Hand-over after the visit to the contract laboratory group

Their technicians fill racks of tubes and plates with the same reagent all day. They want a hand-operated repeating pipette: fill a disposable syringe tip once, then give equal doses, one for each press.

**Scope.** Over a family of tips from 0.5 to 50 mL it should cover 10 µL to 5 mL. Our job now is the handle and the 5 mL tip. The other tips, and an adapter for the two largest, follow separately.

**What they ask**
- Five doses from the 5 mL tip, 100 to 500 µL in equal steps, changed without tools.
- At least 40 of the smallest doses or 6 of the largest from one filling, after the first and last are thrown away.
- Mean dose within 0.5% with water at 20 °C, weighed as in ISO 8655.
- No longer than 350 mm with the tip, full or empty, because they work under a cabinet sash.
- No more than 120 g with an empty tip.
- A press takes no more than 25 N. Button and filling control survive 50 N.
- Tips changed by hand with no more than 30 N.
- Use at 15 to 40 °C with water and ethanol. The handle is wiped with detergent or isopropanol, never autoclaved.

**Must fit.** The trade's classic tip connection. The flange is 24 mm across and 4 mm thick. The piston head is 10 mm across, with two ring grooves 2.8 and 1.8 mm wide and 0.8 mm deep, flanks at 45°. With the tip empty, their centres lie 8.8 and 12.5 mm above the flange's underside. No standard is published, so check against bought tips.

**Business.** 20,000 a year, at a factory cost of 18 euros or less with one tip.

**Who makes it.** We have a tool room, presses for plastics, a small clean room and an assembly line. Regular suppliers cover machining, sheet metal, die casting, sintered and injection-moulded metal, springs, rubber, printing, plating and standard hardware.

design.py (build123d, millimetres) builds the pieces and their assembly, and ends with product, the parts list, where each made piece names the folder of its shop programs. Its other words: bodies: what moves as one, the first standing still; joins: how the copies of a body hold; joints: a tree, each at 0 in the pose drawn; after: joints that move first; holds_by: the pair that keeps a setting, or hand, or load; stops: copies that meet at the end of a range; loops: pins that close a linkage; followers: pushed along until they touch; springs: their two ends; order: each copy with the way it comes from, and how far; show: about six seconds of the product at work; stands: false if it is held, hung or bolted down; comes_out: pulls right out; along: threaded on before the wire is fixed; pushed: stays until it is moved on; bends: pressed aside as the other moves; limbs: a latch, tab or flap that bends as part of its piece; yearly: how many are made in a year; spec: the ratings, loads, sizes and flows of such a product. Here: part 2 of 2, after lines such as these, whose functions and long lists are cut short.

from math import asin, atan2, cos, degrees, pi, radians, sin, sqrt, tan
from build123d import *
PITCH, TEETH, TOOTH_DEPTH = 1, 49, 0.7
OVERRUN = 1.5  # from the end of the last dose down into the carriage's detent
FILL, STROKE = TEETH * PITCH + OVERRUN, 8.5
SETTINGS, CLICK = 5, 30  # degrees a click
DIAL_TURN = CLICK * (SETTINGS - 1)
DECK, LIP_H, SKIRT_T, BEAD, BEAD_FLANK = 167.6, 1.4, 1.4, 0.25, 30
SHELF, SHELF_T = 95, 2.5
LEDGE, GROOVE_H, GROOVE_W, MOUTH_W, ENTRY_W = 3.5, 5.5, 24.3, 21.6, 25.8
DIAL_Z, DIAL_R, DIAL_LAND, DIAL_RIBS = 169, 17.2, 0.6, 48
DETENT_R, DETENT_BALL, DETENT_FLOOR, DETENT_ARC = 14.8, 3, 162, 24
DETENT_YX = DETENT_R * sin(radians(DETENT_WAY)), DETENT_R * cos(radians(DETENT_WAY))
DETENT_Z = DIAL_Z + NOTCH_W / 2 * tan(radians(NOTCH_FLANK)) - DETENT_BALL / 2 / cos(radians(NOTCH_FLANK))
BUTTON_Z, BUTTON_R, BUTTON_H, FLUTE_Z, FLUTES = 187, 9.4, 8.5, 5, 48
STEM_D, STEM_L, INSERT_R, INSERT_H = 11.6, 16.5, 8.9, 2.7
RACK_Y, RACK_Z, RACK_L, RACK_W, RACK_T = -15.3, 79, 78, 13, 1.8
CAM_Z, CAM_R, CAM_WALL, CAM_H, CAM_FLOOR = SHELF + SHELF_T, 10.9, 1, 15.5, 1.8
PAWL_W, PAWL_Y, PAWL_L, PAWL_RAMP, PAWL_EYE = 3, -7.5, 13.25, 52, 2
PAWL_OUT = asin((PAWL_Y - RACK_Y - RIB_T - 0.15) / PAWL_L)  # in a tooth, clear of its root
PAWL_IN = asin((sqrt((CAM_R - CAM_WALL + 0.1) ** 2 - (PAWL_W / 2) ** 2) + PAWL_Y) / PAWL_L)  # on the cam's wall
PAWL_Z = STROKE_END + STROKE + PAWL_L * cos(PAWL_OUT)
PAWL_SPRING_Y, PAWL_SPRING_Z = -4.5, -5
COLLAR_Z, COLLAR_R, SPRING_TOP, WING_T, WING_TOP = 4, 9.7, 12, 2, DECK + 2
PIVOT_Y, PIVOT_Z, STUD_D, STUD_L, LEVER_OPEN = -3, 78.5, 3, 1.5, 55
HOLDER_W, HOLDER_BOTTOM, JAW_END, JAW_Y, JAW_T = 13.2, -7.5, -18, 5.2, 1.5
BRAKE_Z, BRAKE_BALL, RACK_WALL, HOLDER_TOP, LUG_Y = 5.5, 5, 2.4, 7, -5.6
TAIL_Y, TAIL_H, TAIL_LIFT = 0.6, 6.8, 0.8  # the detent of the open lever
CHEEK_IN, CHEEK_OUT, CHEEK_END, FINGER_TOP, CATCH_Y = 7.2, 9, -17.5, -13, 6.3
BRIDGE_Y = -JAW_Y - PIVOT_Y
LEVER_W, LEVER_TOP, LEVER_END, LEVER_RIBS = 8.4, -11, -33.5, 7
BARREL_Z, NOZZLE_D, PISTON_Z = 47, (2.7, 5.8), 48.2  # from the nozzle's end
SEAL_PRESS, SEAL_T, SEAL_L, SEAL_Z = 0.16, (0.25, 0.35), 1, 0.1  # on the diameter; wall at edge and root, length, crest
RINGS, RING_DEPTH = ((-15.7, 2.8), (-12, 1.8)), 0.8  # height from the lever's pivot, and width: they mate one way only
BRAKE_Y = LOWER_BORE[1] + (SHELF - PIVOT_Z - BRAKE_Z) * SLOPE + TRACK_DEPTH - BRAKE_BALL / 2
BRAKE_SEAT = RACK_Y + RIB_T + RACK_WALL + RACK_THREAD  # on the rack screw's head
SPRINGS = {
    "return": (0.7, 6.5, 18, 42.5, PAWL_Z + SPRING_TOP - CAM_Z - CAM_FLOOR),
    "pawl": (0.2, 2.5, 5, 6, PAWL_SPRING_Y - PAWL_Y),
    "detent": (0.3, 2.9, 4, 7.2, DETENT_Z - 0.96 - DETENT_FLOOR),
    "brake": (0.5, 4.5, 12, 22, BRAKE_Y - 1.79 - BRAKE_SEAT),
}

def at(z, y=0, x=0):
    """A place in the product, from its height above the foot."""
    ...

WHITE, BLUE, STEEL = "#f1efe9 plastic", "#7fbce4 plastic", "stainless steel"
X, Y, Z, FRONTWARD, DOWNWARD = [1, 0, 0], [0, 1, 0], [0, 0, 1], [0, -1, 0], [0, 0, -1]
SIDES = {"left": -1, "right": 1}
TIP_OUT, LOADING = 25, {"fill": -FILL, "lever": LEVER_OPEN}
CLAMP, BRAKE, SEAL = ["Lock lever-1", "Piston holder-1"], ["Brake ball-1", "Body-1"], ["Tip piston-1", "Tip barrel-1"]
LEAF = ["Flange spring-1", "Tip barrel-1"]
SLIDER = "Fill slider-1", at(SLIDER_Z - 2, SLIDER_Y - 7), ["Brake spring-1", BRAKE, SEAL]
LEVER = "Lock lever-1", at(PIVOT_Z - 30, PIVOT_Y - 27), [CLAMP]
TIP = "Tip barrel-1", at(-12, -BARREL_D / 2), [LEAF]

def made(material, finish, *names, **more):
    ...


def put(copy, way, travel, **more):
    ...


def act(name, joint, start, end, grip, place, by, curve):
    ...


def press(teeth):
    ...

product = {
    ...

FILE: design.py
    "pieces": {
        **made("ABS", WHITE, "Body", "Head cap"), **made("ABS", BLUE, "Dial", "Button insert", "Fill slider"),
        **made("PA6", WHITE, "Button"), **made("PA6", BLUE, "Lock lever", "Piston holder"),
        **made("acetal (POM)", WHITE, "Pawl carrier", "Dose cam", "Drive sleeve", "Fill stop"),
        **made("stainless steel 17-4PH", "blackened steel", "Rack"), **made("stainless steel 420", STEEL, "Pawl"),
        **made("stainless steel 304", STEEL, "Return spring", "Pawl spring", "Detent spring", "Brake spring"),
        **made("stainless spring steel 301", STEEL, "Flange spring", flexible=True), **made("PET", BLUE, "Dose label", flexible=True),
        **made("PP medical", "clear", "Tip barrel"), **made("HDPE", WHITE, "Tip piston"),
        "Stop screw": {"bought": "TAPPING 2.9x9.5"}, "Button screw": {"bought": "TAPPING 2.9x9.5"}, "Cap screw": {"bought": "TAPPING 2.2x6.5"},
        "Rack screw": {"bought": "ISO4762 M2.5x5"},
        "Pawl pin": {"bought": "ISO2338 2x8"},
        # Drawn at its plain diameter; its three ridges of 2.15 bite into rack and slider
        "Slider pin": {"bought": "grooved pin ISO 8740 2x10", "material": "stainless steel", "finish": STEEL, "grams": 0.25},
        "Detent ball": {"bought": "BALL 3"}, "Brake ball": {"bought": "BALL 5"},
    },
    "bodies": {
        "frame": ["Body-1", "Head cap-1", "Cap screw-1", "Dose label-1", "Flange spring-1"],
        "carriage": ["Rack-1", "Fill slider-1", "Slider pin-1", "Slider pin-2", "Piston holder-1", "Rack screw-1"],
        "plunger": ["Pawl carrier-1", "Button-1", "Button insert-1", "Button screw-1", "Pawl pin-1"],
        "selector": ["Dial-1", "Drive sleeve-1", "Dose cam-1", "Fill stop-1", "Stop screw-1"],
        "lever": ["Lock lever-1"], "pawl": ["Pawl-1"], "detent": ["Detent ball-1"], "brake": ["Brake ball-1"],
        "barrel": ["Tip barrel-1"], "piston": ["Tip piston-1"],
    },
    # The cap's bead only keeps its rim shut; its screw takes the load
    "joins": [["Head cap-1", "Body-1", "snap"], ["Flange spring-1", "Body-1", "snap"], ["Dose label-1", "Body-1", "glue"],
              ["Button insert-1", "Button-1", "snap"],
              *[[f"Slider pin-{i}", other, "press"] for i in (1, 2) for other in ("Rack-1", "Fill slider-1")]],
    "joints": [
        {"name": "fill", "type": "slide", "on": "frame", "moves": "carriage", "at": at(SHELF, RACK_Y), "axis": Z, "range": [-FILL, 0], "holds_by": BRAKE},
        {"name": "brake", "type": "slide", "on": "carriage", "moves": "brake", "at": at(PIVOT_Z + BRAKE_Z, BRAKE_Y), "axis": Y, "range": [0, 1.1]},
        {"name": "button", "type": "slide", "on": "frame", "moves": "plunger", "at": at(DECK), "axis": DOWNWARD, "range": [0, STROKE]},
        {"name": "pawl", "type": "hinge", "on": "plunger", "moves": "pawl", "at": at(PAWL_Z, PAWL_Y), "axis": [-1, 0, 0], "range": [0, degrees(PAWL_OUT - PAWL_IN)]},
        {"name": "dial", "type": "hinge", "on": "frame", "moves": "selector", "at": at(DIAL_Z), "axis": Z, "range": [0, DIAL_TURN],
         "holds_by": ["Detent ball-1", "Dial-1"]},
        {"name": "detent", "type": "slide", "on": "frame", "moves": "detent", "at": at(DETENT_Z, *DETENT_YX), "axis": Z, "range": [-0.9, 0]},
        {"name": "lever", "type": "hinge", "on": "carriage", "moves": "lever", "at": at(PIVOT_Z, PIVOT_Y), "axis": [-1, 0, 0], "range": [0, LEVER_OPEN],
         "after": {"fill": -FILL}, "holds_by": CLAMP},
        # The tip leaves sideways in one move, its flange from the groove and its piston's head from the jaws; two joints here
        {"name": "tip", "type": "slide", "on": "frame", "moves": "barrel", "at": at(LEDGE), "axis": FRONTWARD, "range": [0, TIP_OUT],
         "comes_out": True, "after": LOADING, "holds_by": LEAF},
        # With the lever open, the barrel keeps the piston in line
        {"name": "head", "type": "slide", "on": "carriage", "moves": "piston", "at": at(PIVOT_Z + RINGS[0][0]), "axis": FRONTWARD, "range": [0, TIP_OUT],
         "comes_out": True, "after": LOADING, "holds_by": SEAL},
    ],
    "loops": [{"between": ["barrel", "piston"], "type": "slot", "at": [0, 0, PISTON_Z + FILL + SEAL_Z], "axis": X, "along": Z}],
    "limbs": [
        *[{"name": f"{side} finger", "of": "Lock lever-1", "box": [[s * CHEEK_IN - 2, BRIDGE_Y + 0.1, CHEEK_END - 1], [s * CHEEK_IN + 2, CATCH_Y + 2, FINGER_TOP + 0.5]],
           "at": at(PIVOT_Z + CHEEK_END + 2, 0.1 - JAW_Y, s * (CHEEK_IN + CHEEK_OUT) / 2), "axis": [0, 0, -s], "range": [0, 5.5]} for side, s in SIDES.items()],
        # The arms spread 3 degrees as their tails pass the holder's ridges, and further only once, outside the body, over the studs
        *[{"name": f"{side} arm", "of": "Lock lever-1", "box": [[s * CHEEK_IN - 2, -6, LEVER_TOP + 0.1], [s * CHEEK_IN + 2, 4, TAIL_H + 1]],
           "at": at(PIVOT_Z + LEVER_TOP + 0.1, -JAW_Y - 1, s * (CHEEK_IN + CHEEK_OUT) / 2), "axis": [0, s, 0], "range": [0, 9]} for side, s in SIDES.items()],
    ],
    "stops": [{"joint": "fill", "at": 0, "between": ["Piston holder-1", "Fill stop-1"]}, {"joint": "fill", "at": -FILL, "between": ["Fill slider-1", "Body-1"]},
              {"joint": "button", "at": 0, "between": ["Pawl carrier-1", "Head cap-1"]}, {"joint": "button", "at": STROKE, "between": ["Pawl carrier-1", "Dose cam-1"]},
              *[{"joint": "dial", "at": end, "between": ["Dial-1", "Body-1"]} for end in (0, DIAL_TURN)],
              *[{"joint": "lever", "at": end, "between": CLAMP} for end in (0, LEVER_OPEN)],
              {"joint": "tip", "at": 0, "between": ["Tip barrel-1", "Body-1"]}],
    "followers": [{"joint": "pawl", "between": ["Pawl-1", "Dose cam-1"], "toward": 1},
                  {"joint": "fill", "between": ["Rack-1", "Pawl-1"], "pushed": True},
                  {"joint": "fill", "between": ["Piston holder-1", "Fill stop-1"], "pushed": True},
                  {"joint": "brake", "between": BRAKE, "toward": 1},
                  {"joint": "detent", "between": ["Detent ball-1", "Dial-1"], "toward": 1},
                  *[{"joint": f"{side} {limb}", "between": [f"{side} {limb}", "Piston holder-1"], "toward": -1} for side in SIDES for limb in ("finger", "arm")]],
    "bends": [LEAF],
    "springs": [
        {"copy": "Return spring-1", "from": ["selector", at(CAM_Z + CAM_FLOOR)], "to": ["plunger", at(PAWL_Z + SPRING_TOP)]},
        {"copy": "Pawl spring-1", "from": ["pawl", at(PAWL_Z + PAWL_SPRING_Z, PAWL_Y)], "to": ["plunger", at(PAWL_Z + PAWL_SPRING_Z, PAWL_SPRING_Y)]},
        {"copy": "Detent spring-1", "from": ["frame", at(DETENT_FLOOR, *DETENT_YX)], "to": ["detent", at(DETENT_FLOOR + SPRINGS["detent"][4], *DETENT_YX)]},
        {"copy": "Brake spring-1", "from": ["carriage", at(PIVOT_Z + BRAKE_Z, BRAKE_SEAT)], "to": ["brake", at(PIVOT_Z + BRAKE_Z, BRAKE_SEAT + SPRINGS["brake"][4])]}],
    "order": [
        {"put": ["Body-1"]}, put("Dose cam-1", Z, 80), put("Fill stop-1", DOWNWARD, 100), put("Stop screw-1", DOWNWARD, 105),
        {"group": "carriage", "steps": [{"put": ["Piston holder-1"]}, put("Rack-1", FRONTWARD, 10), put("Rack screw-1", Y, 30), put("Lock lever-1", [0, -1, -1], 30),
                                        put("Brake spring-1", Y, 20), put("Brake ball-1", Y, 10)]},
        put("@carriage", DOWNWARD, 160),
        # An anvil through the open top backs the rack while the pins are pressed in
        {"put": ["Slider pin-1", "Slider pin-2"], "from": FRONTWARD, "travel": 15}, put("Fill slider-1", FRONTWARD, 15), put("Return spring-1", Z, 75),
        {"group": "plunger", "steps": [{"put": ["Pawl carrier-1"]}, put("Pawl spring-1", FRONTWARD, 10), put("Pawl-1", FRONTWARD, 10), put("Pawl pin-1", X, 15)]},
        put("@plunger", Z, 65), put("Drive sleeve-1", Z, 65), put("Detent spring-1", Z, 10), put("Detent ball-1", Z, 10), put("Dial-1", Z, 10),
        put("Head cap-1", Z, 20), put("Cap screw-1", DOWNWARD, 12), put("Button-1", Z, 10), put("Button screw-1", Z, 32), put("Button insert-1", Z, 5),
        put("Dose label-1", Y, 20), put("Flange spring-1", FRONTWARD, 25),
        {"group": "tip", "steps": [{"put": ["Tip barrel-1"]}, put("Tip piston-1", Z, 25)]},
        # The tip goes in empty, with the slider down and the lever open, and is filled afterwards
        put("@tip", FRONTWARD, 40)],
    "show": [*press(1), *press(1), {"move": {"dial": 2 * CLICK}, "seconds": 0.6}, *press(3), *press(3),
             {"move": {"fill": -FILL}, "seconds": 0.9}, {"move": {"fill": -PITCH}, "seconds": 0.9}],
    "stands": False,
    "spec": {
        "size": [42, 60, 308], "grams": 105,
        "wetted": SEAL, "meets": ["water", "ethanol"], "range_c": [15, 40],
        "work": [{"drive": "button", "by": "finger", "out": "fill", "travel": PITCH, "newtons": 10}],
        "loads": [{"joint": "button", "newtons": 50}, {"joint": "fill", "newtons": 50}],
        "acts": [
            act("empty the tip", "fill", 0, -FILL, *SLIDER, [[0, 0], [-0.3, 8], [-2, 7.5], [OVERRUN - FILL, 7], [0.3 - FILL, 4], [-FILL, 9]]),
            act("lock lever open", "lever", 0, LEVER_OPEN, *LEVER, [[0, 2], [1.5, 3.5], [5, 1.5], [15, 2], [28, 1.8], [33, 0.3], [47, 0.3], [52, -0.2], [55, 1]]),
            act("tip out", "tip", 0, TIP_OUT, *TIP, [[0, 0], [0.1, 10], [0.9, 20], [1.2, 14], [4, 13], [8.5, 0], [25, 0]]),
            act("tip in", "tip", TIP_OUT, 0, *TIP, [[25, 0], [8.5, 0], [4, 18], [3.5, 14], [1, 14], [0.5, 6], [0, 10]]),
            act("lock lever shut", "lever", LEVER_OPEN, 0, *LEVER, [[55, 0.4], [51, 1.5], [47, 0.3], [35, 0.3], [29, 3], [22, 1.8], [4, 1.5], [1, -0.8], [0, 1]]),
            act("volume dial", "dial", 0, DIAL_TURN, "Dial-1", at(DIAL_Z + 3, -16), ["Detent spring-1", ["Detent ball-1", "Dial-1"]],
                [[i * CLICK + a, t] for i in range(SETTINGS - 1) for a, t in ((0, 15), (0.2, 55), (1.3, 62), (5.5, 14), (CLICK - 5.5, 14), (CLICK - 1.3, -11))] + [[DIAL_TURN, 15]]),
            act("fill the tip", "fill", -FILL, 0, *SLIDER, [[-FILL, 0], [0.2 - FILL, 13], [OVERRUN - FILL, 8], [-1, 8], [0, 12]]),
            act("dispense a dose", "button", 0, STROKE, "Button insert-1", at(BUTTON_Z + BUTTON_H + INSERT_H),
                ["Return spring-1", "Brake spring-1", BRAKE, SEAL], [[0, 0], [0.1, 4.8], [7.3, 9.2], [7.7, 17], [8.4, 17.5], [8.5, 20]])],
    },
}
